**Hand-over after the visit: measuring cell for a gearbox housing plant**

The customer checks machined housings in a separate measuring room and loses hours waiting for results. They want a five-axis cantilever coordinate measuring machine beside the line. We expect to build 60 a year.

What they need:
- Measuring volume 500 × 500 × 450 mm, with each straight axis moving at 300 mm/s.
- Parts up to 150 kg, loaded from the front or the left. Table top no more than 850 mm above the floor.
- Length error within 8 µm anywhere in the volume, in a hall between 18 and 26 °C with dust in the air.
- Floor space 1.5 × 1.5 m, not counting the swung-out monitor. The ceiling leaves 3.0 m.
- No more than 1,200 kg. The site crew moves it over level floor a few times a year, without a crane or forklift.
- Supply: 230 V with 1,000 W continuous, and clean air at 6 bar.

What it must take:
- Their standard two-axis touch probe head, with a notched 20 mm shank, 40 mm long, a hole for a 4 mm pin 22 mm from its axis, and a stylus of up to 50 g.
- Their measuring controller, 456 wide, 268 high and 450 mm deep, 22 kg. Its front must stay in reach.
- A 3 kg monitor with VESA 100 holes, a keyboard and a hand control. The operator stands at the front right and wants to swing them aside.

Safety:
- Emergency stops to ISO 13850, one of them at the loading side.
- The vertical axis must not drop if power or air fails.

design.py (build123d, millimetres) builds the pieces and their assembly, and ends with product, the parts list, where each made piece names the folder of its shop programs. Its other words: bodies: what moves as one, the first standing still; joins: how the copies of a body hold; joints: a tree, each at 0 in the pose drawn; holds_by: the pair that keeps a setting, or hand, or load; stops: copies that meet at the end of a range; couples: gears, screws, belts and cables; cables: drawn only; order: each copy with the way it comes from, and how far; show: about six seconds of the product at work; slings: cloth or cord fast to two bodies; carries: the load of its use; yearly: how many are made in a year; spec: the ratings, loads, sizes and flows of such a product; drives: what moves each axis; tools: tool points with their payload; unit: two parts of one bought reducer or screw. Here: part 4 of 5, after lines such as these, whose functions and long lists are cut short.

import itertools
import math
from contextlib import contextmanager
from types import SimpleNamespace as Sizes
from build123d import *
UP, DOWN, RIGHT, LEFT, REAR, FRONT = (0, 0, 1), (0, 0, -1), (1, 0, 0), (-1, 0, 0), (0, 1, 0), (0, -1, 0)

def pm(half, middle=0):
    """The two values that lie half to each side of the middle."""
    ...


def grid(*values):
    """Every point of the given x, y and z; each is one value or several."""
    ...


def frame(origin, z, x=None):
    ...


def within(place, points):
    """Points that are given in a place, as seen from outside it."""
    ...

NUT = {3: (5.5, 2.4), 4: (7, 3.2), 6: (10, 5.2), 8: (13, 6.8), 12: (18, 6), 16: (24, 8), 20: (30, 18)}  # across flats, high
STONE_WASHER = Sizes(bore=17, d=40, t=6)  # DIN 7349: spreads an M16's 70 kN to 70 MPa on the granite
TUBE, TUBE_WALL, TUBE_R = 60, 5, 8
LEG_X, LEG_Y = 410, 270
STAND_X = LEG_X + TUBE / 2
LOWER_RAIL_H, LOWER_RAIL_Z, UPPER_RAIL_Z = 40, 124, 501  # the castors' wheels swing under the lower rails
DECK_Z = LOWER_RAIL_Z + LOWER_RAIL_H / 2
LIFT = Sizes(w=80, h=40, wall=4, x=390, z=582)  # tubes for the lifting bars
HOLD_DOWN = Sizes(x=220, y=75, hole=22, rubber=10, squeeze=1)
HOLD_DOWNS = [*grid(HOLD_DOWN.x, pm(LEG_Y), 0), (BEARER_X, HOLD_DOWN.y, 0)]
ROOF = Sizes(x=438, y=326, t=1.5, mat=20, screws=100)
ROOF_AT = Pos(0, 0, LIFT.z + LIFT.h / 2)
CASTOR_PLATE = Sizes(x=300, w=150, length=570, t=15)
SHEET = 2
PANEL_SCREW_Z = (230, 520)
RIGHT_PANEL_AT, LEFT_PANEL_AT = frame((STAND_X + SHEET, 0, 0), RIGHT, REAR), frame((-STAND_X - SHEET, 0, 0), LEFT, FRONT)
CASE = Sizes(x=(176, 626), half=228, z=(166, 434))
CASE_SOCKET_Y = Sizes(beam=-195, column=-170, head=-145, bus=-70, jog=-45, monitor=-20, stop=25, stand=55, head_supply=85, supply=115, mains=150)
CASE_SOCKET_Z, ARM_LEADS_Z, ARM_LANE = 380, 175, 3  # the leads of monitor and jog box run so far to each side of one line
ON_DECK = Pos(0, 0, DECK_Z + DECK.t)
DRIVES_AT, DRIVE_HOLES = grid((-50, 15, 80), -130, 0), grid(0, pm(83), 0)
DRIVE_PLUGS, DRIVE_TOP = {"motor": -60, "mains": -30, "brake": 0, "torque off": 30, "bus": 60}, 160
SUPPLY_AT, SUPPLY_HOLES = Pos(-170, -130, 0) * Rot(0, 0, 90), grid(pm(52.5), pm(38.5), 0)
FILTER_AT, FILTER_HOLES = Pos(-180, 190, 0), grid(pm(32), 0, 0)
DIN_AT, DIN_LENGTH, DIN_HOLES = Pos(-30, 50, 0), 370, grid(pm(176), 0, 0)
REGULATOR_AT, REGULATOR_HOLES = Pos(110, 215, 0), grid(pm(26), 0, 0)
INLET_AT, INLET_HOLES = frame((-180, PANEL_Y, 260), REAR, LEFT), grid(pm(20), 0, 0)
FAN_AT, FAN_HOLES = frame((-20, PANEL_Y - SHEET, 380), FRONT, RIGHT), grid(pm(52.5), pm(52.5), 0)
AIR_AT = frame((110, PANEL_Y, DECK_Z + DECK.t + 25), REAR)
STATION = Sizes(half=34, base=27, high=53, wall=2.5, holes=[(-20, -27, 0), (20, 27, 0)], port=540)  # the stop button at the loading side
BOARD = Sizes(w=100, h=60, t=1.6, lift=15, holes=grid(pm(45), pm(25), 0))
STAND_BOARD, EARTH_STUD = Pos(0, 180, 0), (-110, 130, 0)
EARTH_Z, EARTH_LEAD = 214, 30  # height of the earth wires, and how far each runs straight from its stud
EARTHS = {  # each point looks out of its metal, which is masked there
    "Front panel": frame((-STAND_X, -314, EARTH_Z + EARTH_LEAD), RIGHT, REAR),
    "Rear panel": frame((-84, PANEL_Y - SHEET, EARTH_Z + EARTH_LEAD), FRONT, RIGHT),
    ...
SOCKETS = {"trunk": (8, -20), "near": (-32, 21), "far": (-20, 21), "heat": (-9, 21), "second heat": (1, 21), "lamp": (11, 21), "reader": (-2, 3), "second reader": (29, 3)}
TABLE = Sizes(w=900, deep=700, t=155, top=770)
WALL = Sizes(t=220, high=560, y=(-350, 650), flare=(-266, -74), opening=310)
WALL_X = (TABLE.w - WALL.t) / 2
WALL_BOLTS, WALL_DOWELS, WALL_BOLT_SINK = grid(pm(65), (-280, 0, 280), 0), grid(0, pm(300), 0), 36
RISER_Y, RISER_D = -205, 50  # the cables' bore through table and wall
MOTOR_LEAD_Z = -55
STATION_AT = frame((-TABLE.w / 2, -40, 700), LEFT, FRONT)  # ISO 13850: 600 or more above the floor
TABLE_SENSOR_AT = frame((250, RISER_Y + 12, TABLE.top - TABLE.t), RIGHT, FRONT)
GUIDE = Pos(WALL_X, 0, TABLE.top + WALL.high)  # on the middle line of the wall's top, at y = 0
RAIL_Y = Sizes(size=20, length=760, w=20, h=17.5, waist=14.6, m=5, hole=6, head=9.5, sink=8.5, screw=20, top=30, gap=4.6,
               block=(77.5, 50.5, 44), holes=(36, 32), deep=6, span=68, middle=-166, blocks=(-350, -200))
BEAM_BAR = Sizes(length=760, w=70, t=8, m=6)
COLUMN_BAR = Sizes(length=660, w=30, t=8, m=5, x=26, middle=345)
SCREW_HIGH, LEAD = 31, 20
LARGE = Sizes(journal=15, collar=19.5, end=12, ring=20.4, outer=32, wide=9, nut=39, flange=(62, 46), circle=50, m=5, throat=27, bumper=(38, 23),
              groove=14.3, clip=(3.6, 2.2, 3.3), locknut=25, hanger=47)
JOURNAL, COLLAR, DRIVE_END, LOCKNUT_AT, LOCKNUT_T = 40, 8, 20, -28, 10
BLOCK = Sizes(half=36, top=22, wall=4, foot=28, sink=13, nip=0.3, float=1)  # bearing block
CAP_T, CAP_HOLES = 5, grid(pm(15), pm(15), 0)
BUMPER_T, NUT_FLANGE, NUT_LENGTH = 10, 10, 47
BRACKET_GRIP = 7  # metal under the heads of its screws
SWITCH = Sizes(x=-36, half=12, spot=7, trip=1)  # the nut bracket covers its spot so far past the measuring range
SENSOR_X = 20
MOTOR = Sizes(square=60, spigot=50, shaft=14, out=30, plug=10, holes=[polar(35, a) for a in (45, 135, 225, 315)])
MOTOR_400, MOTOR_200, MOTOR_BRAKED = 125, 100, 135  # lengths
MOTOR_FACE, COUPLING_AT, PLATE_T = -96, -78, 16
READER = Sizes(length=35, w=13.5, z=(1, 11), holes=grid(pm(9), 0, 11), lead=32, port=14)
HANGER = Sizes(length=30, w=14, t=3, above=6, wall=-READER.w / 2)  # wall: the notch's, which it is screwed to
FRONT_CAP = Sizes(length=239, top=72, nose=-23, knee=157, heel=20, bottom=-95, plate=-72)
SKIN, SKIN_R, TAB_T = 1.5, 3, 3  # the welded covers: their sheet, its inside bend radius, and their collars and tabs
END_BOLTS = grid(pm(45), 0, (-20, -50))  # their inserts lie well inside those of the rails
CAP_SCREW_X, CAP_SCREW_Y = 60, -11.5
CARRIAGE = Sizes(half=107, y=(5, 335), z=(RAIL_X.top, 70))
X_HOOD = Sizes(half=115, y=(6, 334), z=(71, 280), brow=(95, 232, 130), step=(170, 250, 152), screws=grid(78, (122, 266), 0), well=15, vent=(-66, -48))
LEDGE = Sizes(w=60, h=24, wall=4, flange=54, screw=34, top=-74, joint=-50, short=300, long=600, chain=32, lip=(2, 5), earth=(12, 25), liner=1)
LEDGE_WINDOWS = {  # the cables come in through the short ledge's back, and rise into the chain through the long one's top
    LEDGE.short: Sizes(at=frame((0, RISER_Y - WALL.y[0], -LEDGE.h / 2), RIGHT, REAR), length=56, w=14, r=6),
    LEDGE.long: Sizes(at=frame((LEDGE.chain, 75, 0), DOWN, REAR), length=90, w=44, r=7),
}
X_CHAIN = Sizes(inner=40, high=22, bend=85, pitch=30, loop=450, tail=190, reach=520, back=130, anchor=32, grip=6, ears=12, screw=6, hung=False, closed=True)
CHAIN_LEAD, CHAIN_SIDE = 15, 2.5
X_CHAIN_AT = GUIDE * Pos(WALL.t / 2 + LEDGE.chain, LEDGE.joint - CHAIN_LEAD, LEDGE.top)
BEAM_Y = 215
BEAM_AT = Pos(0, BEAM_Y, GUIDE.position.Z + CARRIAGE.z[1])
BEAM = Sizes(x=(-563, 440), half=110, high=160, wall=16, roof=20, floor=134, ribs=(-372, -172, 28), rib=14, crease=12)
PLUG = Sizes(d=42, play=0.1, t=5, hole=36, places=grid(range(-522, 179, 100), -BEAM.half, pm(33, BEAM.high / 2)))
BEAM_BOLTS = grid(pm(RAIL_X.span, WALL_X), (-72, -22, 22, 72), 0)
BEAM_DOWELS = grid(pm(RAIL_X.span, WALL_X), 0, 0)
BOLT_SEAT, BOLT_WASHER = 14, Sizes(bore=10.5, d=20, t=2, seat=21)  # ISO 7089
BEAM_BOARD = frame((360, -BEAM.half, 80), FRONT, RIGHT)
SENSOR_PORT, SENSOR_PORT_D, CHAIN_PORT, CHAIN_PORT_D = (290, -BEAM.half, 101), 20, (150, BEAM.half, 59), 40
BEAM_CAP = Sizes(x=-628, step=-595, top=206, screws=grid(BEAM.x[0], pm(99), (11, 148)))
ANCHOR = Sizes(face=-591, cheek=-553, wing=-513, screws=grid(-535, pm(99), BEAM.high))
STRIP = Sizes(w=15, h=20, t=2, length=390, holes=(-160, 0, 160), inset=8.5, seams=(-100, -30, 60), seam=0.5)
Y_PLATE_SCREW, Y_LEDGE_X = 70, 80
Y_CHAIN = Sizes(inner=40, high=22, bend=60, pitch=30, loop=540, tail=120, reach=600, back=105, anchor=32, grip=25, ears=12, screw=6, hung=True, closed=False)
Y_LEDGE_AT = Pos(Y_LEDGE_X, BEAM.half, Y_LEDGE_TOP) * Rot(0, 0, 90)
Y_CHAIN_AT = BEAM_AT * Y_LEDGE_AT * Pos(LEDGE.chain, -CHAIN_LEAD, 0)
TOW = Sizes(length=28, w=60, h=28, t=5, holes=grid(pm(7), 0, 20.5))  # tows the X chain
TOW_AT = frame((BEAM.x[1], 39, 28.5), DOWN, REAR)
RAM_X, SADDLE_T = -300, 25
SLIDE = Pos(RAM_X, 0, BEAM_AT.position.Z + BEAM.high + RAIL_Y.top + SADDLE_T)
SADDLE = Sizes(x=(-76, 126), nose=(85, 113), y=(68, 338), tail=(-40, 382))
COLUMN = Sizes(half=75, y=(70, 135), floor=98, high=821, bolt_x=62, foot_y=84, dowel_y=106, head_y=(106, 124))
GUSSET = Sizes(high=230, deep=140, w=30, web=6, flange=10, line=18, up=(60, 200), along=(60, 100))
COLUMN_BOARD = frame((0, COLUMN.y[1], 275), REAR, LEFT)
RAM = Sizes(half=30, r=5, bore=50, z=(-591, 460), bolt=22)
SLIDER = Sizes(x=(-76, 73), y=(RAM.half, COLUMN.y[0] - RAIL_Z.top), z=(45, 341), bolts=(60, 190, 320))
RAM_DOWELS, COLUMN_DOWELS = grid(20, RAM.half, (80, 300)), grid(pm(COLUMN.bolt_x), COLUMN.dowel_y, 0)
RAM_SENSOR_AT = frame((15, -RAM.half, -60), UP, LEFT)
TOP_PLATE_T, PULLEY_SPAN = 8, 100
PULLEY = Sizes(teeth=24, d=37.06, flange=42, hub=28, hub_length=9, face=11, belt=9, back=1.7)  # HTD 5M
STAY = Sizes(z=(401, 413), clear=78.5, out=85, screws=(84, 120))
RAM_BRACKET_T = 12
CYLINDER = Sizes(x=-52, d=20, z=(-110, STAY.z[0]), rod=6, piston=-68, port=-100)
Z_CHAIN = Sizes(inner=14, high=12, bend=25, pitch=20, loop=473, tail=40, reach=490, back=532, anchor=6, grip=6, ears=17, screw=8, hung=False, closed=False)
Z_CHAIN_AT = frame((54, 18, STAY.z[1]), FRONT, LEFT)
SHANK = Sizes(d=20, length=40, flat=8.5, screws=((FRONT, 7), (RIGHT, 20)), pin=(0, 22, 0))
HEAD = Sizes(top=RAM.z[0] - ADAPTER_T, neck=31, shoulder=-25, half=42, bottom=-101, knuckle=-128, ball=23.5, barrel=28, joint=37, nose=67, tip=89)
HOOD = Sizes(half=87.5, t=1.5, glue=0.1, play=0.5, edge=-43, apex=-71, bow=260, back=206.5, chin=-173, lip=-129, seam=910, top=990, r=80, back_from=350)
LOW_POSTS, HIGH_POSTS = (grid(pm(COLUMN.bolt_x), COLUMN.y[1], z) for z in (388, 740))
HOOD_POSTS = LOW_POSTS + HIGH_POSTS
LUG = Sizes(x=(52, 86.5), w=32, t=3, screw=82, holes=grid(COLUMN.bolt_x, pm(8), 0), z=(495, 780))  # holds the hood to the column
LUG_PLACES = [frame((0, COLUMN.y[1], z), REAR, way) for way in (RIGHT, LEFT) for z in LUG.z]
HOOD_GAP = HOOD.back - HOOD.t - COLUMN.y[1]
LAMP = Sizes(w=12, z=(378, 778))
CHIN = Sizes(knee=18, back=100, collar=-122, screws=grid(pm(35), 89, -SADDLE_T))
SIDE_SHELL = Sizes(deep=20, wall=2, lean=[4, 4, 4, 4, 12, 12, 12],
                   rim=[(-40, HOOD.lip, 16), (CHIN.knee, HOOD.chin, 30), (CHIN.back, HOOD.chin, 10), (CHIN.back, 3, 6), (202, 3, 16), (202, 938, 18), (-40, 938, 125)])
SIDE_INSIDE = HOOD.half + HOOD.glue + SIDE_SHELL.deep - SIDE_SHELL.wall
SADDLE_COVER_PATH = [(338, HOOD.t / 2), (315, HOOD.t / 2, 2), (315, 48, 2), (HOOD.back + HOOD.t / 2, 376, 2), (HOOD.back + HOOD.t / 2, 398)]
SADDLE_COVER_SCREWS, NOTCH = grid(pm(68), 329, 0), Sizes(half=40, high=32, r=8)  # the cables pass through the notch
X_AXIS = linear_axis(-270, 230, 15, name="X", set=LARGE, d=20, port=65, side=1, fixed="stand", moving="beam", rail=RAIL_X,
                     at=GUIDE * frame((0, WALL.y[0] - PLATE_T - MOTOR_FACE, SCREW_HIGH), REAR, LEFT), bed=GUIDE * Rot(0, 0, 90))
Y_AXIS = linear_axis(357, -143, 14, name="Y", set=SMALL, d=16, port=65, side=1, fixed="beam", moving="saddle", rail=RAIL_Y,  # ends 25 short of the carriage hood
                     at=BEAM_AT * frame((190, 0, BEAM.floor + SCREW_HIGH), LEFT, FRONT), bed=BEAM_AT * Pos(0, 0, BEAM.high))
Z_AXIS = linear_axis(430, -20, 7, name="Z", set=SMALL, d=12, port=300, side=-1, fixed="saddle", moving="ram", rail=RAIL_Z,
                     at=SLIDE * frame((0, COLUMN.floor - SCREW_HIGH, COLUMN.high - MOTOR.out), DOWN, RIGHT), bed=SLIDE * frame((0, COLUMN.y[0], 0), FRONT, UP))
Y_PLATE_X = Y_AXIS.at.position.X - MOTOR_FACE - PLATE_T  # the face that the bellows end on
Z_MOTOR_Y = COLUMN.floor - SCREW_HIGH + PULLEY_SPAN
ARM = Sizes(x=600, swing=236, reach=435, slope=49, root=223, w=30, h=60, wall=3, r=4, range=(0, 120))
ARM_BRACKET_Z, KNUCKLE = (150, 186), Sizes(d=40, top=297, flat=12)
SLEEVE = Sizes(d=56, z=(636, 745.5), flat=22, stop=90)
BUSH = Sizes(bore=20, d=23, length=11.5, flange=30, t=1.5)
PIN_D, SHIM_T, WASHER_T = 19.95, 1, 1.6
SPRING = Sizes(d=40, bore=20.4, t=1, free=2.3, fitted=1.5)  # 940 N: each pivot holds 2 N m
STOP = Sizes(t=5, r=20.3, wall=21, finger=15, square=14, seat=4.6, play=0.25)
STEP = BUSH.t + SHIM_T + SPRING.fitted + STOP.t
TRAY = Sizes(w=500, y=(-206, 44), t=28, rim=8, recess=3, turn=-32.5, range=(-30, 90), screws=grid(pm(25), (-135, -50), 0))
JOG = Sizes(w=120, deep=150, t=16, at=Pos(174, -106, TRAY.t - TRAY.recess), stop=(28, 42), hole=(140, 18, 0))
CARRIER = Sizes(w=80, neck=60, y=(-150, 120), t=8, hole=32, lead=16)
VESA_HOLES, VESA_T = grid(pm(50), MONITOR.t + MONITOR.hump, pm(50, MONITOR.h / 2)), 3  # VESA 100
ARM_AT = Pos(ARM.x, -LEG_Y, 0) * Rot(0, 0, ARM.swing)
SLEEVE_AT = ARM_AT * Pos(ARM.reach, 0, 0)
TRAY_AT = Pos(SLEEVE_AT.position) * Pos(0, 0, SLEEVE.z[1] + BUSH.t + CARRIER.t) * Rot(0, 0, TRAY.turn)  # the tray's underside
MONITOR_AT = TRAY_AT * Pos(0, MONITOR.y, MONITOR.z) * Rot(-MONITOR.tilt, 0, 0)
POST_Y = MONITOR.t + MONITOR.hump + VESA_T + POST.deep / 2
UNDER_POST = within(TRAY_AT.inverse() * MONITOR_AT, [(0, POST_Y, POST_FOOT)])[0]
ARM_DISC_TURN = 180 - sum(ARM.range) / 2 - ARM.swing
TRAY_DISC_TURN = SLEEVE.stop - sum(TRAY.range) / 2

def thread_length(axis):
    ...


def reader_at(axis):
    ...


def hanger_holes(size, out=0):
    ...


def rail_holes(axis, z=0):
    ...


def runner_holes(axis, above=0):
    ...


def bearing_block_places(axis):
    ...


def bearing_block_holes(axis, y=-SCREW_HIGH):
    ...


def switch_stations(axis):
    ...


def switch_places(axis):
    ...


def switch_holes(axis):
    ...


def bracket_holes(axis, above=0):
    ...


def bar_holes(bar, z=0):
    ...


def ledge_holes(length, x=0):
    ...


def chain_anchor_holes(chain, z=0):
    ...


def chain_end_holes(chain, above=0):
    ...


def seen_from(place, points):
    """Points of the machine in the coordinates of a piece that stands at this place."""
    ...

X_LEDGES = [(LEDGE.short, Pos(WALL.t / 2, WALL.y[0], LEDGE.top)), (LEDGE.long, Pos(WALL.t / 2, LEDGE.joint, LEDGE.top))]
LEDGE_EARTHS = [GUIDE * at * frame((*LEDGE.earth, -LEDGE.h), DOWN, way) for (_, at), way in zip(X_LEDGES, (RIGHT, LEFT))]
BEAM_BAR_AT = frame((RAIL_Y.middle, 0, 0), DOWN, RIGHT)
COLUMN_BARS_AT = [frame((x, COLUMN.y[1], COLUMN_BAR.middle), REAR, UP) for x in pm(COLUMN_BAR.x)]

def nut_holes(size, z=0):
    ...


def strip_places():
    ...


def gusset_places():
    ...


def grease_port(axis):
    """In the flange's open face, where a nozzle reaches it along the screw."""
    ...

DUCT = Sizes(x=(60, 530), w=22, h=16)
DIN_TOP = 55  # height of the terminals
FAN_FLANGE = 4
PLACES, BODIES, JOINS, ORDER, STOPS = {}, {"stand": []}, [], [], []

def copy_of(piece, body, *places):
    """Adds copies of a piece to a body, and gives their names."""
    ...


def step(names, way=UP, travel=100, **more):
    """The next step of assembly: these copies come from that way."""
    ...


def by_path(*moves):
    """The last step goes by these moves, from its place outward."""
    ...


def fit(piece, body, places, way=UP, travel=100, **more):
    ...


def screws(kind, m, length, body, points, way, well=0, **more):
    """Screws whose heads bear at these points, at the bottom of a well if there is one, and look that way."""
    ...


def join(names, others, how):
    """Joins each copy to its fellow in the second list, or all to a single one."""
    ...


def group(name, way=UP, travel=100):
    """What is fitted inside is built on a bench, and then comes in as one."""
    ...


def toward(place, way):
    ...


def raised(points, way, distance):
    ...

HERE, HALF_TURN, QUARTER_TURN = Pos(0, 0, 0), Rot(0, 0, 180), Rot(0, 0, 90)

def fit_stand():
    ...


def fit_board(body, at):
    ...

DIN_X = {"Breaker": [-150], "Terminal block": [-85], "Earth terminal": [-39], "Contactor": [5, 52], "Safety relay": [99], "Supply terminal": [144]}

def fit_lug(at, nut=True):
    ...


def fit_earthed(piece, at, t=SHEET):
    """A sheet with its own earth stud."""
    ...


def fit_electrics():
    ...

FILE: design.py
def fit_stone():
    top = Pos(WALL_X, 0, TABLE.top)
    with group("roof"):
        roof = fit("Cabinet roof", "stand", ROOF_AT)
        join(fit("Roof mat", "stand", ROOF_AT, DOWN), roof, "glue")
    screws("Button", 5, 8, "stand", within(ROOF_AT, grid(pm(LIFT.x), pm(ROOF.screws), ROOF.t)), UP)
    with group("stone", UP, 200):
        table = fit("Granite table", "stand", Pos(0, 0, TABLE.top))
        join(fit("Wall dowel", "stand", [top * Pos(x, y, -30) for x, y, _ in WALL_DOWELS]), table, "glue")
        fit("Granite wall", "stand", GUIDE)
        seats = within(top * Pos(0, 0, WALL_BOLT_SINK - TABLE.t - STONE_WASHER.t), WALL_BOLTS)
        fit("Stone washer", "stand", [Pos(*p) for p in seats], DOWN, 50)
        screws("Cap", 16, 160, "stand", seats, DOWN)
        join(fit("Temperature sensor", "stand", TABLE_SENSOR_AT, DOWN, 20), table, "glue")
    join(table * 3, [f"Table mount-{k}" for k in (1, 2, 3)], "rests")
    seats = raised(HOLD_DOWNS, UP, UPPER_RAIL_Z - TUBE / 2 - HOLD_DOWN.rubber + HOLD_DOWN.squeeze - STONE_WASHER.t)
    fit("Rubber washer", "stand", [Pos(*p) for p in raised(seats, UP, STONE_WASHER.t - HOLD_DOWN.squeeze / 2)], DOWN, 20)
    fit("Stone washer", "stand", [Pos(*p) for p in seats], DOWN, 20)
    for seat, way in zip(seats, (FRONT, REAR, LEFT)):
        screws("Cap", 16, 180, "stand", [seat], DOWN)
        by_path((0, 0, -185), tuple(Vector(way) * 200))
    step(copy_of("Stop station", "stand", STATION_AT) + copy_of("Stop button", "stand", STATION_AT * Pos(0, 0, STATION.high)), LEFT)
    screws("Cap", 4, 10, "stand", within(STATION_AT * Pos(0, 0, STATION.wall), STATION.holes), LEFT, STATION.high)


def fit_axis(axis):
    """Rails, scale, sensors and ball screw set of one linear axis."""
    name, size, rail, at, length = axis.name, axis.set, axis.rail, axis.at, thread_length(axis)
    fixed, moving, spindle = axis.fixed, axis.moving, f"{name} screw"
    kind, code = ("Large", "002") if size is LARGE else ("Small", "000")
    out, near, far = (toward(at, way) for way in (REAR, DOWN, UP))
    seat, floor = at * Pos(0, 0, axis.nut), at * Pos(0, -SCREW_HIGH, 0)
    base = [{"X": "Granite wall-1", "Y": "Beam-1", "Z": "Column-1"}[name]]

    def bearing(series, z, way):  # two plain rings, without balls and cage
        step(copy_of(f"Bearing {series}{code} inner", spindle, at * Pos(0, 0, z)) + copy_of(f"Bearing {series}{code} outer", fixed, at * Pos(0, 0, z)), way, 80)

    join(fit(f"{name} scale", fixed, reader_at(axis) * Pos(axis.side * sum(axis.range) / 2, 0, 0), out), base, "glue")
    join(fit("Temperature sensor", fixed, floor * Pos(SENSOR_X, 0, axis.port + 120), out), base, "glue")
    fit("Limit switch", fixed, switch_places(axis), out)
    screws("Sunk", 3, 10, fixed, raised(switch_holes(axis), out, 5), out)
    for y in pm(rail.span):
        step(copy_of(f"{name} rail", fixed, axis.bed * Pos(rail.middle, y, 0)) + copy_of(f"{name} runner", moving, *[axis.bed * Pos(x, y, 0) for x in rail.blocks]), out)
    seats = rail_holes(axis, rail.h - rail.sink)
    covered = [p for p, (x, _, _) in zip(seats, seen_from(axis.bed, seats)) if any(abs(x - b) < rail.block[0] / 2 + 6 for b in rail.blocks)]
    shift = toward(axis.bed, (rail.blocks[1] - rail.blocks[0] + 100, 0, 0))
    screws("Cap", rail.m, rail.screw, fixed, [p for p in seats if p not in covered], out)
    screws("Cap", rail.m, rail.screw, fixed, covered, out, aside={f"{name} runner-{k + 1}": shift for k in range(4)})
    with group(f"{name} screw set", out):
        nut = copy_of(f"{name} ball nut", moving, seat)
        step(copy_of(f"{name} ball screw", spindle, at) + nut)
        fit(f"{kind} nut bracket", moving, seat, far, length)
        screws("Cap", size.m, 20, moving, within(seat, nut_holes(size, -NUT_FLANGE)), near)
        fit("Grease nipple", moving, seat * frame(grease_port(axis), DOWN), near, 20)
        for place, way, end in zip(bearing_block_places(axis), (near, far), axis.ends):
            with group(f"{name} bearing block at {end}", way):
                housing = fit(f"{kind} bearing block", fixed, place)
                bumper = fit(f"{kind} bumper", fixed, place * Pos(0, 0, BLOCK.wall), toward(place, UP), 20)
            join(bumper, housing, "glue")
            STOPS.append({"joint": name, "at": end, "between": nut + bumper})
        bearing(7, -size.wide, near)
        bearing(7, -2 * size.wide, near)
        cap = at * Pos(0, 0, -2 * size.wide - CAP_T)
        fit(f"{kind} bearing cap", fixed, cap, near)
        screws("Cap", 4, 12, fixed, within(cap, CAP_HOLES), near)
        fit(f"{kind} spacer", spindle, at * Pos(0, 0, LOCKNUT_AT), near)
        fit(f"{kind} locknut", spindle, at * Pos(0, 0, LOCKNUT_AT - LOCKNUT_T), near)
        bearing(6, length, far)
        join(fit(f"{kind} circlip", spindle, at * Pos(0, 0, length + size.wide + 0.05), far, 20), [f"{name} ball screw-1"], "snap")
        if name != "Z":
            coupling = fit(f"{kind} coupling", spindle, at * Pos(0, 0, COUPLING_AT), near)
            join(coupling * 2, [f"{name} ball screw-1", f"{name} rotor-1"], "clamp")
    screws("Cap", 6, 50, fixed, bearing_block_holes(axis, BLOCK.top - BLOCK.sink), out)  # each block is tightened with the nut run up to it
    fit("Nut shim", moving, seat, out, 20)


def fit_reader(axis):
    """From the side, after the slide: so it is also set, cleaned and changed."""
    at, kind = reader_at(axis), "Large" if axis.set is LARGE else "Small"
    with group(f"{axis.name} read head", toward(at, REAR), 60):
        fit("Read head", axis.moving, at)
        fit(f"{kind} hanger", axis.moving, at, toward(at, UP), 20)
        screws("Button", 3, 8, axis.moving, within(at * Pos(0, 0, HANGER.t), READER.holes), toward(at, UP))
    by_path(toward(at, (0, 1, 0)), toward(at, (0, 0, 25)), toward(at, (0, 60, 0)))
    screws("Button", 4, 10, axis.moving, within(at, hanger_holes(axis.set, HANGER.t)), toward(at, REAR))


def fit_bars(piece, body, bar, places):
    out = toward(places[0], UP)
    fit(piece, body, places, out, 30)
    screws("Sunk", bar.m, 16, body, [p for at in places for p in within(at, bar_holes(bar, bar.t))], out)

def fit_motor(name, body, spindle, at):
    back = toward(at, DOWN)
    step(copy_of(f"{name} motor", body, at) + copy_of(f"{name} rotor", spindle, at), back, 200)
    screws("Cap", 5, 16, body, raised(within(at, MOTOR.holes), back, 8), back)


def fit_chain(name, chain, at, fixed, moving, *moves):
    out = toward(at, UP)
    step(copy_of(f"{name} chain rest", fixed, at) + copy_of(f"{name} chain run", moving, at))
    by_path(*moves)
    screws("Button", 4, chain.screw, fixed, within(at, chain_anchor_holes(chain, 2)), out)
    if chain.hung:
        screws("Cap", 4, 20, moving, within(at, chain_end_holes(chain, SADDLE_T - 9)), out)
    else:
        screws("Button", 4, chain.screw, moving, within(at, chain_end_holes(chain, 2)), out)


def fit_ledge(body, at, length, plugged):
    out, kind = toward(at, RIGHT), "Short" if length == LEDGE.short else "Long"
    with group(f"{kind.lower()} ledge of the {body}", out):
        ledge = fit(f"{kind} ledge", body, at)
        join(fit(f"{kind} liner", body, at, toward(at * LEDGE_WINDOWS[length].at, DOWN), 60), ledge, "glue")
    screws("Button", 6, 16, body, within(at, ledge_holes(length, LEDGE.wall)), out)
    for way in plugged:
        end = frame((LEDGE.w / 2, 0.5 if way == FRONT else length - 0.5, -LEDGE.h / 2), way, RIGHT)
        join(fit("Ledge plug", body, at * end, toward(at, way), 30), ledge, "press")


WALL_ENDS = {"Front": GUIDE * Pos(0, WALL.y[0], 0), "Rear": GUIDE * Pos(0, WALL.y[1], 0) * HALF_TURN}


def fit_guideway():
    fit_axis(X_AXIS)
    for end, at in WALL_ENDS.items():
        fit(f"{end} plate", "stand", at, toward(at, FRONT))
        screws("Cap", 8, 20, "stand", within(at * Pos(0, 8 - PLATE_T, 0), END_BOLTS), toward(at, FRONT))
    fit_motor("X", "stand", "X screw", X_AXIS.at * Pos(0, 0, MOTOR_FACE))
    for (length, at), way in zip(X_LEDGES, (FRONT, REAR)):
        fit_ledge("stand", GUIDE * at, length, [way])
    for at in LEDGE_EARTHS:
        fit_lug(at, nut=False)
        screws("Button", 4, 6, "stand", within(at, [(0, 0, 1.5)]), DOWN)
    carriage = fit("Carriage", "beam", GUIDE)
    screws("Cap", 6, 25, "beam", runner_holes(X_AXIS, CARRIAGE.z[1] - CARRIAGE.z[0] - 11.5), UP)
    screws("Cap", 5, 16, "beam", bracket_holes(X_AXIS, BRACKET_GRIP), UP)
    fit_reader(X_AXIS)
    join(fit("Beam dowel", "beam", [BEAM_AT * Pos(x, y, -18) for x, y, _ in BEAM_DOWELS]), carriage, "press")
    for turn in (HERE, HALF_TURN):
        join(fit("Carriage skirt", "beam", GUIDE * Pos(0, sum(CARRIAGE.y) / 2, 0) * turn * Pos(CARRIAGE.half, 0, 0), toward(turn, RIGHT)), carriage, "glue")  # hook-and-loop tape


def fit_beam():
    with group("beam"):
        beam = fit("Beam", "beam", BEAM_AT)
        fit_bars("Beam bar", "beam", BEAM_BAR, [BEAM_AT * BEAM_BAR_AT])
    seats = within(BEAM_AT * Pos(0, 0, BOLT_SEAT), BEAM_BOLTS)
    fit("Washer M10", "beam", [Pos(*p) for p in seats], UP, BEAM.high)
    screws("Cap", 10, 35, "beam", raised(seats, UP, BOLT_WASHER.t), UP, BEAM.high)
    join(fit("Beam plug", "beam", [BEAM_AT * frame(p, FRONT) for p in PLUG.places], FRONT, 20), beam, "glue")
    fit_axis(Y_AXIS)
    fit("Y motor plate", "beam", Y_AXIS.at * Pos(0, 0, MOTOR_FACE))
    screws("Cap", 5, 40, "beam", within(BEAM_AT, grid(Y_PLATE_X + PLATE_T / 2, pm(Y_PLATE_SCREW), BEAM.high + 30)), UP)
    fit_motor("Y", "beam", "Y screw", Y_AXIS.at * Pos(0, 0, MOTOR_FACE))
    fit("Bellows strip", "beam", strip_places())
    screws("Button", 4, 10, "beam", [p for at in strip_places() for p in within(at, grid(STRIP.holes, STRIP.inset, STRIP.t))], UP)
    fit("Bellows anchor", "beam", BEAM_AT)
    screws("Cap", 5, 16, "beam", raised(within(BEAM_AT, ANCHOR.screws), UP, 6), UP)
    fit("Beam cap", "beam", BEAM_AT, LEFT)
    screws("Cap", 5, 16, "beam", raised(within(BEAM_AT, BEAM_CAP.screws), LEFT, 6), LEFT)
    fit_board("beam", BEAM_AT * BEAM_BOARD)
    fit_ledge("beam", BEAM_AT * Y_LEDGE_AT, LEDGE.long, [FRONT, REAR])
    for piece, port, way, into in (("Sensor grommet", SENSOR_PORT, FRONT, REAR), ("Chain grommet", CHAIN_PORT, REAR, FRONT)):
        join(fit(piece, "beam", BEAM_AT * frame(port, into), way, 30), beam, "press")
    fit("Tow angle", "beam", BEAM_AT * TOW_AT, RIGHT)
    screws("Button", 5, 12, "beam", raised(within(BEAM_AT * TOW_AT, TOW.holes), RIGHT, TOW.t), RIGHT)
    fit_chain("X", X_CHAIN, X_CHAIN_AT, "stand", "beam", (0, 0, LEDGE.lip[1] + 0.5), (100, 0, 0))


Z_MOTOR_AT = SLIDE * Pos(0, Z_MOTOR_Y, COLUMN.high)
CYLINDER_AT = SLIDE * Pos(CYLINDER.x, 0, 0)


def fit_slide():
    fit("Saddle", "saddle", SLIDE)
    screws("Cap", 5, 20, "saddle", runner_holes(Y_AXIS, SADDLE_T - 10), UP)
    screws("Cap", 5, 16, "saddle", bracket_holes(Y_AXIS, BRACKET_GRIP), UP)
    fit_reader(Y_AXIS)
    fit_chain("Y", Y_CHAIN, Y_CHAIN_AT, "beam", "saddle", (-Y_CHAIN.reach - 20, 0, 0))
    with group("column"):
        column = fit("Column", "saddle", SLIDE)
        join(fit("Slide dowel", "saddle", [SLIDE * Pos(x, y, -8) for x, y, _ in COLUMN_DOWELS], DOWN, 20), column, "press")
        fit_bars("Column bar", "saddle", COLUMN_BAR, [SLIDE * at for at in COLUMN_BARS_AT])
    screws("Cap", 8, 40, "saddle", within(SLIDE, grid(pm(COLUMN.bolt_x), COLUMN.foot_y, -SADDLE_T)), DOWN)
    gussets = [SLIDE * at for at in gusset_places()]
    fit("Gusset", "saddle", gussets)
    screws("Cap", 6, 20, "saddle", [p for at in gussets for p in within(at, grid(GUSSET.line, GUSSET.along, GUSSET.flange))], UP)
    screws("Cap", 6, 20, "saddle", [p for at in gussets for p in within(at, grid(GUSSET.line, GUSSET.flange, GUSSET.up))], REAR)
    fit_board("saddle", SLIDE * COLUMN_BOARD)
    fit_axis(Z_AXIS)
    with group("ram", FRONT):
        slider = fit("Slider", "ram", SLIDE)
        join(fit("Slide dowel", "ram", [SLIDE * frame(p, FRONT) for p in raised(RAM_DOWELS, REAR, 8)], FRONT, 20), slider, "press")
        ram = fit("Ram", "ram", SLIDE, FRONT)
        join(fit("Temperature sensor", "ram", SLIDE * RAM_SENSOR_AT, FRONT, 20), ram, "glue")
        screws("Cap", 5, 16, "ram", within(SLIDE, grid(pm(RAM.bolt), SLIDER.y[0] + BRACKET_GRIP, SLIDER.bolts)), REAR)
        adapter = fit("Head adapter", "ram", SLIDE * Pos(0, 0, HEAD.top), DOWN)
        join(fit("Head dowel", "ram", SLIDE * Pos(*SHANK.pin) * Pos(0, 0, HEAD.top - 4), DOWN, 20), adapter, "press")
        screws("Cap", 5, 20, "ram", within(SLIDE, grid(pm(RAM.bolt), pm(RAM.bolt), HEAD.top + 6)), DOWN)
    screws("Cap", 4, 12, "ram", runner_holes(Z_AXIS, SLIDER.y[1] - SLIDER.y[0] - 4.3), FRONT)
    screws("Cap", 5, 16, "ram", bracket_holes(Z_AXIS, BRACKET_GRIP), FRONT)
    fit_reader(Z_AXIS)
    with group("Z drive", UP, 200):
        fit("Z motor plate", "saddle", SLIDE * Pos(0, 0, COLUMN.high))
        fit_motor("Z", "saddle", "Z rotor", Z_MOTOR_AT)
        join(fit("Motor pulley", "Z rotor", Z_MOTOR_AT * Pos(0, 0, MOTOR.out - DRIVE_END)), ["Z rotor-1"], "clamp")
    join(fit("Screw pulley", "Z screw", Z_MOTOR_AT * Pos(0, -PULLEY_SPAN, MOTOR.out - DRIVE_END)), ["Z ball screw-1"], "clamp")
    # The endless belt goes on together with the screw pulley, and the motor plate tightens it; it is listed as wound
    ORDER.append({"put": copy_of("Z belt", "saddle", Z_MOTOR_AT * Pos(0, -PULLEY_SPAN / 2, MOTOR.out - DRIVE_END + PULLEY.hub_length + 2)), "in_place": "wound"})
    screws("Cap", 6, 20, "saddle", within(SLIDE, grid(pm(COLUMN.bolt_x), COLUMN.head_y, COLUMN.high + TOP_PLATE_T)), UP)
    for piece, way in (("Cylinder stay", LEFT), ("Chain stay", RIGHT)):
        fit(piece, "saddle", SLIDE * Pos(0, 0, STAY.z[0]), way)
        screws("Cap", 5, 16, "saddle", within(SLIDE, grid(way[0] * (STAY.out - 4.5), STAY.screws, sum(STAY.z) / 2)), way)
    step(copy_of("Balance cylinder", "saddle", CYLINDER_AT) + copy_of("Piston rod", "ram", CYLINDER_AT), DOWN)
    fit("Nut M16", "saddle", CYLINDER_AT * Pos(0, 0, STAY.z[1]))
    fit("Nut M6", "ram", CYLINDER_AT * Pos(0, 0, RAM.z[1] - NUT[6][1]))
    fit("Ram bracket", "ram", SLIDE * Pos(0, 0, RAM.z[1]))
    screws("Cap", 5, 20, "ram", within(SLIDE, grid(pm(RAM.bolt), pm(RAM.bolt), RAM.z[1] + RAM_BRACKET_T)), UP)
    fit("Nut M6", "ram", CYLINDER_AT * Pos(0, 0, RAM.z[1] + RAM_BRACKET_T))
    fit_chain("Z", Z_CHAIN, SLIDE * Z_CHAIN_AT, "saddle", "ram", (0, -100, 0))


def fit_covers():
    for piece, body, at, ends in (("Front bellows", "stand", GUIDE * Pos(0, WALL.y[0], 0), ["Front plate-1", "Carriage-1"]),
                                  ("Rear bellows", "stand", GUIDE * Pos(0, CARRIAGE.y[1], 0), ["Rear plate-1", "Carriage-1"]),
                                  ("Outer bellows", "beam", BEAM_AT * Pos(RAM_X + SADDLE.x[0], 0, 0) * QUARTER_TURN, ["Bellows anchor-1", "Saddle-1"]),
                                  ("Inner bellows", "beam", BEAM_AT * Pos(Y_PLATE_X, 0, 0) * QUARTER_TURN, ["Y motor plate-1", "Saddle-1"])):
        join(fit(piece, body, at) * 2, ends, "glue")  # the end frames hold by self-adhesive hook-and-loop tape, and peel off
    for end, at in WALL_ENDS.items():
        with group(f"{end.lower()} cap", toward(at, FRONT), 250):  # the covers are TIG-welded and ground flush
            cap = fit(f"{end} cap", "stand", at)
            join(fit(f"{end} cap nose", "stand", at, DOWN, 180) + fit("Cap collar", "stand", at, toward(at, REAR), 20), cap, "weld")
        screws("Button", 4, 8, "stand", within(at, grid(pm(CAP_SCREW_X), CAP_SCREW_Y, FRONT_CAP.top)), UP)
    tabs = within(GUIDE * Pos(0, 0, CARRIAGE.z[1] + BEAM.high), X_HOOD.screws)
    with group("carriage hood", UP, 250):
        hood, gable = fit("Carriage hood", "beam", GUIDE), fit("Right gable", "beam", GUIDE, RIGHT, 20)
        join(hood + fit("Hood tab", "beam", [Pos(*p) for p in tabs], DOWN, 180), gable, "weld")
        join(fit("Left gable", "beam", GUIDE, LEFT, 20), hood, "weld")
        top, wall = fit("Wedge top", "beam", GUIDE, RIGHT, 20), fit("Wedge wall", "beam", GUIDE, DOWN)
        join(gable + top + hood, top + wall * 2, "weld")
    screws("Button", 5, 12, "beam", raised(tabs, UP, TAB_T), UP, 50)
    join(fit("Carriage dust mat", "beam", GUIDE), hood, "glue")  # all filter mats hold by hook-and-loop tape
    with group("chin", DOWN, 500):
        chin = fit("Hood chin", "saddle", SLIDE)
        join(fit("Ram wiper", "saddle", SLIDE * Pos(0, 0, CHIN.collar)), chin, "glue")
    screws("Cap", 5, 16, "saddle", raised(within(SLIDE, CHIN.screws), DOWN, 6), DOWN, -HOOD.chin)
    lugs = [SLIDE * at for at in LUG_PLACES]
    fit("Hood lug", "saddle", lugs, REAR)
    screws("Button", 5, 10, "saddle", [p for at in lugs for p in within(at * Pos(0, 0, LUG.t), LUG.holes)], REAR)
    fit("Hood standoff", "saddle", [SLIDE * frame(p, REAR) for p in HOOD_POSTS], REAR)
    with group("hood", FRONT, 420):  # bonded with methacrylate; it slides off forward once the back and four screws are out
        front = fit("Hood crown", "saddle", SLIDE) + fit("Hood front", "saddle", SLIDE, DOWN)
        join(front[1:], front[:1], "glue")
        join(fit("Light strip", "saddle", SLIDE, REAR, 40), front[1:], "glue")
        for hand, way, along in (("Right", RIGHT, UP), ("Left", LEFT, DOWN)):
            with group(f"{hand.lower()} side", way):
                side = fit(f"{hand} hood side", "saddle", SLIDE * Pos(way[0] * (HOOD.half + HOOD.glue), 0, 0))
                batten = fit("Hood batten", "saddle", SLIDE * frame((way[0] * SIDE_INSIDE, COLUMN.y[1], sum(LUG.z) / 2), FRONT, along), (-way[0], 0, 0), 40)
                cheek = fit(f"{hand} cheek", "saddle", SLIDE * Pos(way[0] * (SIDE_INSIDE + SIDE_SHELL.wall), 0, 0), way)
            join(front + batten + cheek, side, "glue")
    screws("Button", 4, 8, "saddle", [p for at in lugs for p in within(at, [(LUG.screw, 0, LUG.t)])], REAR, HOOD_GAP)
    with group("hood back", REAR):
        back = fit("Hood back", "saddle", SLIDE)
        join(fit("Vent dust mat", "saddle", SLIDE, FRONT, 40), back, "glue")
    screws("Button", 5, 10, "saddle", raised(within(SLIDE, HIGH_POSTS), REAR, HOOD_GAP + HOOD.t), REAR)
    with group("saddle cover", REAR, 150):
        cover = fit("Saddle cover", "saddle", SLIDE)
        join(fit("Edge trim", "saddle", SLIDE * Pos(0, SADDLE_COVER_PATH[1][0], NOTCH.high), DOWN, 40), cover, "glue")
        join(fit("Notch dust mat", "saddle", SLIDE * Pos(0, SADDLE_COVER_PATH[1][0], 0), DOWN, 60), cover, "glue")
    screws("Button", 5, 10, "saddle", raised(within(SLIDE, LOW_POSTS), REAR, HOOD_GAP + 2 * HOOD.t), REAR)
    screws("Button", 4, 8, "saddle", raised(within(SLIDE, SADDLE_COVER_SCREWS), UP, HOOD.t), UP)


HEAD_AT = SLIDE * Pos(0, 0, HEAD.top)
KNUCKLE_AT = HEAD_AT * Pos(0, 0, HEAD.knuckle)


def fit_head():
    step(copy_of("Head body", "ram", HEAD_AT) + copy_of("Head yoke", "yoke", KNUCKLE_AT) + copy_of("Head knuckle", "probe", KNUCKLE_AT), DOWN, 55)
    for way, z in SHANK.screws:
        screws("Set", 5, 20, "ram", raised(within(HEAD_AT, [(0, 0, z)]), way, SHANK.flat + 20), way)
    join(fit("Probe module", "probe", KNUCKLE_AT * frame((0, 0, 0), LEFT), LEFT, 30), ["Head knuckle-1"], "magnet")
    fit("Stylus", "probe", KNUCKLE_AT * frame((-HEAD.nose, 0, 0), LEFT), LEFT, 20)


def fit_panels():
    with group("front panel", FRONT):
        fit_earthed("Front panel", HERE)
    with group("rear panel", REAR):
        fit_earthed("Rear panel", HALF_TURN)
        fit("Mains inlet", "stand", INLET_AT, REAR)
        screws("Button", 3, 10, "stand", raised(within(INLET_AT, INLET_HOLES), REAR, 3), REAR)
        fit("Lock nut M3", "stand", [frame(p, FRONT) for p in raised(within(INLET_AT, INLET_HOLES), FRONT, SHEET)], FRONT, 40)
        fit("Fan", "stand", FAN_AT, FRONT)
        for way in (LEFT, RIGHT):
            fit("Lock nut M4", "stand", [FAN_AT * Pos(x, y, FAN_FLANGE) for x, y, _ in FAN_HOLES if x * way[0] > 0], way, 20)
        screws("Button", 4, 12, "stand", raised(within(FAN_AT, FAN_HOLES), REAR, SHEET), REAR)
        fit("Air inlet", "stand", AIR_AT, REAR)
        fit("Nut M12", "stand", AIR_AT * Pos(0, 0, -SHEET - NUT[12][1]), FRONT)
    with group("right panel", RIGHT, 220):
        fit_earthed("Right panel", RIGHT_PANEL_AT)
    with group("left panel", LEFT):
        panel = fit_earthed("Left panel", LEFT_PANEL_AT)
        join(fit("Grommet", "stand", frame((-STAND_X - 2 * SHEET, STATION_AT.position.Y, STATION.port), RIGHT), LEFT, 20), panel, "press")
    for way in (LEFT, RIGHT):
        screws("Button", 4, 10, "stand", grid(way[0] * (STAND_X + 2 * SHEET), pm(LEG_Y), PANEL_SCREW_Z), way)


@contextmanager
def pivot(joint, ends, fixed, moving, housing, at, z, turn):
    """Two bushes; then what turns in them; then, from below, the spring that brakes it and the stop disc."""
    low, high = z
    for level, way in ((low + STEP, DOWN), (high, UP)):
        join(fit("Pivot bush", fixed, at * frame((0, 0, level), way), way, 30), [housing], "press")
    with group(moving, UP, 140):
        yield
    under = at * Pos(0, 0, low) * Rot(0, 0, turn)
    fit("Thrust washer", moving, under * Pos(0, 0, STOP.t + SPRING.fitted), DOWN, 20)
    fit("Disc spring", moving, under * Pos(0, 0, STOP.t), DOWN, 20)
    stop = fit("Stop disc", moving, under, DOWN, 20)
    fit("Large washer", moving, under * Pos(0, 0, -WASHER_T), DOWN, 20)
    screws("Button", 6, 12, moving, within(under, [(0, 0, -WASHER_T)]), DOWN)
    STOPS.extend({"joint": joint, "at": end, "between": [*stop, housing]} for end in ends)


ARM_TUBE_AT = ARM_AT * Pos(0, 0, ARM.root) * Rot(0, -ARM.slope, 0)
DUCT_AT = ARM_TUBE_AT * Pos(0, 0, -(ARM.h + DUCT.h) / 2)


def fit_monitor_arm():
    with pivot("arm swing", ARM.range, "stand", "arm", "Arm bracket-1", ARM_AT, ARM_BRACKET_Z, ARM_DISC_TURN):
        tube = fit("Arm tube", "arm", ARM_TUBE_AT)
        join(fit("Arm knuckle", "arm", ARM_AT * Pos(0, 0, ARM_BRACKET_Z[1] + BUSH.t), toward(ARM_AT, LEFT)), tube, "weld")
        join(fit("Arm sleeve", "arm", SLEEVE_AT * Pos(0, 0, SLEEVE.z[0]), toward(ARM_AT, RIGHT)), tube, "weld")
        join(fit("Arm duct", "arm", DUCT_AT, toward(DUCT_AT, DOWN), 20), tube, "glue")
    with pivot("tray swivel", TRAY.range, "arm", "tray", "Arm sleeve-1", SLEEVE_AT, SLEEVE.z, TRAY_DISC_TURN):
        carrier = fit("Tray carrier", "tray", TRAY_AT)
        join(fit("Tray pin", "tray", SLEEVE_AT * Pos(0, 0, SLEEVE.z[1] + BUSH.t) * Rot(0, 0, TRAY_DISC_TURN), DOWN), carrier, "weld")  # round its head, sunk in the carrier
        post = fit("Monitor post", "tray", MONITOR_AT * Pos(0, POST_Y, 0))
        join(carrier + fit("Monitor plate", "tray", MONITOR_AT, toward(MONITOR_AT, FRONT)), post, "weld")
        join(fit("Grommet", "tray", TRAY_AT * Pos(*UNDER_POST) * Pos(0, 0, -CARRIER.t), DOWN, 20), carrier, "press")
        tray = fit("Tray", "tray", TRAY_AT, UP, 60)
        screws("Cap", 6, 20, "tray", within(TRAY_AT * Pos(0, 0, -CARRIER.t), TRAY.screws), DOWN)
    step(copy_of("Monitor", "tray", MONITOR_AT) + copy_of("Monitor bezel", "tray", MONITOR_AT), toward(MONITOR_AT, FRONT))
    screws("Button", 4, 10, "tray", within(MONITOR_AT * Pos(0, VESA_T, 0), VESA_HOLES), toward(MONITOR_AT, REAR))
    join(fit("Keyboard", "tray", TRAY_AT * Pos(-65, -106, TRAY.t - TRAY.recess)), tray, "rests")
    jog = step(copy_of("Jog box", "tray", TRAY_AT * JOG.at) + copy_of("Jog stop button", "tray", TRAY_AT * JOG.at * Pos(*JOG.stop, JOG.t)), UP, 30)
    join(jog[:1], tray, "rests")


for stage in (fit_stand, fit_electrics, fit_stone, fit_guideway, fit_beam, fit_slide, fit_covers, fit_head, fit_panels, fit_monitor_arm):
    stage()


# ---------------------------------------------------------------- cables and hoses
CABLES = []  # each is drawn by itself, without its plugs and the ties that bundle it
MOTOR_CABLE, TRUNK, MAINS_CORD, SIGNAL, HOSE, LEAD_D = 7, 7, 6, 5, 4, 3
LANES = {"Z motor": -16, "Y motor": -9, "air": -3, "head": 2, "column": 8.5, "beam": 16}  # in ledge and chain: power on one side, signals on the other


def cable(d, *stations, finish="black rubber"):
    """Straight runs with round bends. A body's name holds for the stations after it; a fourth number is a bend's radius."""
    corners = []
    for station in stations:
        if isinstance(station, str):
            body = station
        else:
            corners.append((body, Vector(*station[:3]), station[3] if len(station) > 3 else 3.3 * d))
    ways = [(after[1] - before[1]).normalized() for before, after in zip(corners, corners[1:])]
    through = []
    for (body, spot, radius), come, go in zip(corners, ways[:1] + ways, ways + ways[-1:]):
        reach = radius * (go - come).length / (go + come).length
        for point, way in ((spot - come * reach, come), (spot + go * reach, go)):
            if not through or (point - Vector(*through[-1][1])).length > 0.5:
                through.append([body, [round(v, 2) for v in point], [round(v, 4) for v in way]])
    CABLES.append({"d": d, "finish": finish, "through": through})


def arch(d, start, end, z, finish="black rubber"):
    """From one terminal in the cabinet up, across and down to another."""
    cable(d, "stand", start, (*start[:2], z), (*end[:2], z), end, finish=finish)


def terminal(device, side, across=0, row=31, copy=0):
    return within(ON_DECK * DIN_AT, [(DIN_X[device][copy] + across, row * side[1], DIN_TOP)])[0]


def supply_terminal(across):
    return within(ON_DECK * SUPPLY_AT, [(56, across, 18)])[0]


def drive_plug(name, plug, across=0):
    return within(ON_DECK * Pos(*DRIVES_AT["XYZ".index(name)]), [(across, DRIVE_PLUGS[plug], DRIVE_TOP)])[0]


def from_controller(socket, z, out=30):
    x, y = CASE.x[0] - 8, getattr(CASE_SOCKET_Y, socket)
    return [(x, y, CASE_SOCKET_Z), (x - out, y, CASE_SOCKET_Z), (x - out, y, z)]


def down_to(point, z):
    return [(*point[:2], z), point]


def into_socket(board, name, high):
    return within(board * Pos(0, 0, BOARD.lift + BOARD.t), grid(*SOCKETS[name], (high, 0)))


def wire_cabinet():
    x, y, z = INLET_AT.position
    low, grey, blue = DECK_Z + 25, "grey rubber", "blue plastic"
    cable(MAINS_CORD, "stand", (x, y - 32, z), (x, y - 70, z), (x, y - 70, low), (x, FILTER_AT.position.Y + 35, low))
    cable(MAINS_CORD, "stand", (x, FILTER_AT.position.Y - 35, low), (x, 125, low), (x, 125, 230), *down_to(terminal("Breaker", REAR), 230))
    arch(MAINS_CORD, terminal("Breaker", FRONT), terminal("Terminal block", FRONT, -15), 226)
    arch(MAINS_CORD, terminal("Terminal block", REAR, 15), terminal("Contactor", REAR, -15), 232)
    arch(MAINS_CORD, terminal("Terminal block", FRONT, 10), supply_terminal(-35), 226)
    cable(LEAD_D, "stand", *within(ON_DECK * Pos(*EARTH_STUD), [(0, -15, 2.8), *grid(0, -30, (2.8, 69))]), *down_to(terminal("Terminal block", REAR, -15), 216), finish="green plastic")
    cable(MAINS_CORD, "stand", *from_controller("mains", 330), *down_to(terminal("Terminal block", REAR), 330))
    for k, name in enumerate("XYZ"):
        arch(MAINS_CORD, terminal("Contactor", REAR, 8 * k - 16, 25, copy=1), drive_plug(name, "mains"), 345)
    cable(HOSE, "stand", from_controller("bus", 0)[0], *down_to(drive_plug("Z", "bus", 5), CASE_SOCKET_Z), finish=grey)
    for first, second in ("ZY", "YX"):
        arch(HOSE, drive_plug(first, "bus", -5), drive_plug(second, "bus", 5), 325, grey)
    arch(HOSE, supply_terminal(0), terminal("Supply terminal", FRONT, 15), 245, blue)
    cable(HOSE, "stand", *from_controller("supply", 350), *down_to(terminal("Supply terminal", REAR, 15, 39), 350), finish=blue)
    arch(HOSE, terminal("Supply terminal", FRONT, -5), within(FAN_AT, [(-20, 60, 23)])[0], 460, blue)
    cable(TRUNK, "stand", *from_controller("stand", 310), *into_socket(ON_DECK * STAND_BOARD, "trunk", 150), finish=grey)
    cable(HOSE, "stand", *within(AIR_AT, [(0, 0, -18)]), *within(ON_DECK * REGULATOR_AT, [(0, 26, 25)]), finish=blue)


def wire_stop_circuit():
    yellow, blue = "yellow plastic", "blue plastic"
    x, y, z = within(STATION_AT, [(0, -STATION.half - 14, STATION.base / 2)])[0]
    cable(HOSE, "stand", (x, y, z), (x, y, STATION.port), *grid(-LIFT.x, y, (STATION.port, 275)), (-LIFT.x, 140, 275), *down_to(terminal("Safety relay", REAR, -15, 39), 275), finish=yellow)
    cable(SIGNAL, "stand", *from_controller("stop", 290), *down_to(terminal("Safety relay", REAR, 0, 25), 290), finish=yellow)
    arch(LEAD_D, terminal("Supply terminal", REAR, -5, 25), terminal("Safety relay", REAR, 15, 25), 216, blue)
    arch(LEAD_D, terminal("Supply terminal", REAR, -15, 33), terminal("Contactor", REAR, 0, 33), 216, blue)
    for d, across, row, z, finish in ((MAINS_CORD, -15, 25, 226, "black rubber"), (LEAD_D, 0, 31, 216, blue)):  # the contactors' poles are in series
        arch(d, *[terminal("Contactor", FRONT, across, row, copy) for copy in (0, 1)], z, finish)
    for copy, row in enumerate((39, 35)):  # coil and mirror contact
        arch(LEAD_D, terminal("Safety relay", FRONT, -15, row), terminal("Contactor", FRONT, 8, row, copy), 216, yellow)
    for k, name in enumerate("XYZ"):
        arch(LEAD_D, terminal("Safety relay", FRONT, 6 * k - 3), drive_plug(name, "torque off"), 334, yellow)
    arch(LEAD_D, terminal("Contactor", REAR, 10, 25, copy=1), drive_plug("Z", "brake"), 355, blue)
    cable(LEAD_D, "stand", *from_controller("head_supply", 358), *down_to(terminal("Contactor", REAR, 17, 25, copy=1), 358), finish=blue)


def wire_earths():
    low, feed = EARTH_Z, terminal("Earth terminal", REAR, -10, 24)
    arch(LEAD_D, terminal("Terminal block", FRONT, 21), feed, low + 8, "green plastic")
    for name, side, across, way in (("Castor plate", FRONT, -15, [(EARTH_LEAD - CASTOR_PLATE.x, 0, low), (-84, -4, low)]),
                                    ("Left panel", FRONT, -5, [(-74, -20, low)]),
                                    ("Front panel", FRONT, 5, [*grid(-90, (-314, -40), low), (-64, -40, low)]),
                                    ("Rear panel", REAR, -15, []),
                                    ("Cradle", REAR, -5, grid((240, -74), 275, low)),
                                    ("Right panel", REAR, 5, [(190, 200, 460), *grid(190, 262, (460, low)), (-64, 262, low)])):
        cable(LEAD_D, "stand", *within(EARTHS[name], grid(0, (-15, -EARTH_LEAD), 2.8)), *way, *down_to(terminal("Earth terminal", side, across), low), finish="green plastic")
    for at, side in zip(LEDGE_EARTHS, (FRONT, REAR)):
        (x, y, z), lane = within(at, [(0, -15, 2.8)])[0], RISER_Y + 22 * side[1]
        cable(LEAD_D, "stand", (x, y, z), (x, lane, z), *grid(WALL_X + 5, lane, (z, 535)), *down_to(terminal("Earth terminal", side, 15, 38), 535), finish="green plastic")


def up_the_wall(lane, z):
    """Up the riser, along the ledge and round the X chain; a lane lies so far right of the chain's middle."""
    x, y, top = (X_CHAIN_AT * Pos(lane, CHAIN_LEAD, 0)).position
    duct, low = top - LEDGE.h / 2, top + CHAIN_SIDE + X_CHAIN.high / 2
    riser = grid(WALL_X + 5, RISER_Y - lane, (z, duct))
    return [*riser, (x, RISER_Y - lane, duct), (x, y + 45, duct), (x, y + 95, low), "beam", *round_chain(X_CHAIN_AT, X_CHAIN, lane)]


def round_chain(at, chain, lane):
    low = CHAIN_SIDE + chain.high / 2
    return [(*p, chain.bend) for p in within(at, grid(lane, chain.loop + chain.bend, (low, low + 2 * chain.bend)))]


def along_the_beam(lane, z, rise_x, rise_y):
    """On through the beam's root, round the Y chain, up behind the saddle and in under the hood."""
    way = up_the_wall(lane, z)
    (x, _, high, _), loop = way[-1], round_chain(Y_CHAIN_AT, Y_CHAIN, -4 - lane)
    (_, y, low, _), top, inside, port = loop[0], loop[1][2], BEAM_Y - lane, CHAIN_PORT[0] - 4 - lane
    return [*way, (x, inside, high), (port + 200, inside, high), (port + 140, inside, low), (port, inside, low), (port, y, low),
            "saddle", *loop, (RAM_X + rise_x, y, top), *within(SLIDE, grid(rise_x, (y, rise_y), 20))]


def sensor_leads(axis):
    """Each sensor's socket, its lane, and its way along the channel's floor to the port."""
    floor, (near, far) = axis.at * Pos(0, 2.5 - SCREW_HIGH, 0), switch_stations(axis)
    ways = {"near": grid(SWITCH.x, 0, (near + SWITCH.half, axis.port + 4)),
            "far": [*grid(SWITCH.x, 0, (far - SWITCH.half, axis.port + 70)), (0, 0, axis.port + 30)],
            "heat": [*grid(SENSOR_X, 0, (axis.port + 110, axis.port + 70)), (4, 0, axis.port + 30)]}
    return [(name, lane, within(floor, [*way, (lane, 0, axis.port)])) for (name, way), lane in zip(ways.items(), (-4, 0, 4))]


def reader_lead(axis, rise):
    """Out of the read head, and so far up its notch."""
    return within(reader_at(axis), [*grid((axis.side * READER.length / 2, axis.side * READER.lead), 0, sum(READER.z) / 2), (axis.side * READER.lead, 0, rise)])


def motor_socket(at, length, out):
    return within(at, grid(0, 0, (-length - MOTOR.plug - out, -length - MOTOR.plug)))


BESIDE, BEHIND = COLUMN.half + 7, HOOD.back - 12  # the ways past the column

def wire_motors():
    ahead, plug = motor_socket(X_AXIS.at * Pos(0, 0, MOTOR_FACE), MOTOR_400, 45)
    cable(MOTOR_CABLE, "stand", *down_to(drive_plug("X", "motor"), 520)[::-1], (WALL_X - 4, RISER_Y, 520),
          *within(GUIDE, [*grid(-4, (RISER_Y, WALL.y[0] - 35), MOTOR_LEAD_Z), *grid(55, (WALL.y[0] - 150, ahead[1]), SCREW_HIGH - 15)]), ahead, plug)
    way, (ahead, plug) = up_the_wall(LANES["Y motor"], 500), motor_socket(Y_AXIS.at * Pos(0, 0, MOTOR_FACE), MOTOR_200, 50)
    x, _, z, _ = way[-1]
    cable(MOTOR_CABLE, "stand", *down_to(drive_plug("Y", "motor"), 500)[::-1], *way, (x, BEAM_Y + 26, z), (x, BEAM_Y, z + 18), (ahead[0], BEAM_Y - 22, z + 30), ahead, plug)
    cable(MOTOR_CABLE, "stand", *down_to(drive_plug("Z", "motor"), 485)[::-1], *along_the_beam(LANES["Z motor"], 485, 0, BEHIND),
          *within(SLIDE, [(0, BEHIND, 540)]), *motor_socket(Z_MOTOR_AT, MOTOR_BRAKED, 50))
    cable(HOSE, "stand", *within(ON_DECK * REGULATOR_AT, [(0, -26, 25), (0, -45, 25), (0, -45, 328), (0, RISER_Y - LANES["air"] - REGULATOR_AT.position.Y, 328)]),
          *along_the_beam(LANES["air"], 475, -18, BEHIND),
          *within(SLIDE, [*grid((-18, -BESIDE), BEHIND, GUSSET.high + 20), *grid(-BESIDE, 0, (GUSSET.high + 20, CYLINDER.port)), (CYLINDER.x - 13, 0, CYLINDER.port)]), finish="blue plastic")


def wire_ram():
    """The leads of head, read head and thermistor go through the Z chain."""
    z_chain, (over, under) = SLIDE * Z_CHAIN_AT, (SLIDE.position.Z + z for z in (RAM.z[1] + 40, STAY.z[1] + 32))
    loop = round_chain(z_chain, Z_CHAIN, 0)
    cable(SIGNAL, "stand", *from_controller("head", 455), *along_the_beam(LANES["head"], 455, 28, BEHIND), (RAM_X + 28, BEHIND, under), *grid(RAM_X + BESIDE, (BEHIND, 22), under),
          (*loop[0][:2], under), "ram", *loop, (*loop[1][:2], over), *down_to(within(HEAD_AT, [(0, 0, SHANK.length + 10)])[0], over))
    *start, (x, y, z) = reader_lead(Z_AXIS, COLUMN.y[0] - sum(SLIDER.y) / 2)
    reader = [*start, (x + 6, y, z), (x + 6, y, over - 15)]
    (x, y, z), = within(SLIDE * RAM_SENSOR_AT, [(0, 2.5, 10)])
    heat = [*grid(x, y, (z, over - 100)), *grid(x, y - 5, (over - 70, over - 15))]
    for way, lane, name, high, z in ((reader, -5, "second reader", 33, under - 15), (heat, 5, "second heat", 28, under + 8)):
        loop, last = round_chain(z_chain, Z_CHAIN, lane), into_socket(SLIDE * COLUMN_BOARD, name, high)
        cable(LEAD_D, "ram", *way, (*loop[1][:2], over - 15), *loop[::-1],
              "saddle", *[(*p, z) for p in (loop[0][:2], (RAM_X + BESIDE, 20), (RAM_X + BESIDE, last[0][1]), last[0][:2])], *last)


def wire_sensors():
    stand_board, beam_board, column_board = ON_DECK * STAND_BOARD, BEAM_AT * BEAM_BOARD, SLIDE * COLUMN_BOARD
    way = up_the_wall(LANES["beam"], 445)
    x, _, z, _ = way[-1]
    cable(TRUNK, "stand", *from_controller("beam", 445), *way, (x, BEAM_Y + 10, z), (BEAM.x[1] + 17, 60, z), *into_socket(beam_board, "trunk", 30))
    cable(TRUNK, "stand", *from_controller("column", 465), *along_the_beam(LANES["column"], 465, 15, BEHIND - 16), *into_socket(column_board, "trunk", 27))
    lead, last = reader_lead(X_AXIS, CARRIAGE.z[1] + SENSOR_PORT[2] - 5), into_socket(beam_board, "reader", 29)
    cable(LEAD_D, "beam", *lead, *grid(SENSOR_PORT[0], (lead[-1][1], last[0][1]), lead[-1][2]), *last)
    lead, last = reader_lead(Y_AXIS, RAIL_Y.top + SADDLE_T + 40), into_socket(column_board, "reader", 16)
    cable(LEAD_D, "saddle", *lead, *grid(RAM_X + 36, (lead[-1][1], last[0][1]), lead[-1][2]), *last)
    for name, lane, way in sensor_leads(X_AXIS):
        (x, y, z), last = way[-1], into_socket(stand_board, name, 390 - lane)
        cable(LEAD_D, "stand", *way, (x, y, z - 16), (x - 15, y, z - 42), *grid(x - 15, (y, last[0][1]), last[0][2]), *last)
    (start, (x, y, z)), last = within(TABLE_SENSOR_AT, grid(0, 2.5, (-10, -28))), into_socket(stand_board, "second heat", 379)
    cable(LEAD_D, "stand", start, (x, y, z), *grid(x, (y, last[0][1]), last[0][2]), *last)
    for name, lane, way in sensor_leads(Y_AXIS):
        (x, y, _), last = way[-1], into_socket(beam_board, name, 20 + lane)
        cable(LEAD_D, "beam", *way, (x, y, last[0][2]), *grid(SENSOR_PORT[0] - lane, (y, last[0][1]), last[0][2]), *last)
    for name, lane, way in sensor_leads(Z_AXIS):
        (x, _, z), last = way[-1], into_socket(column_board, name, 20 + lane)
        cable(LEAD_D, "saddle", *way, (x, last[0][1], z), *last)
    last, z = into_socket(COLUMN_BOARD, "lamp", 24), LAMP.z[0] - 28
    cable(LEAD_D, "saddle", *within(SLIDE, [*grid(0, HOOD.edge - 11, (z + 20, z)), *grid(-BESIDE, (-RAM.half, last[0][1]), z), (*last[0][:2], z), *last]))
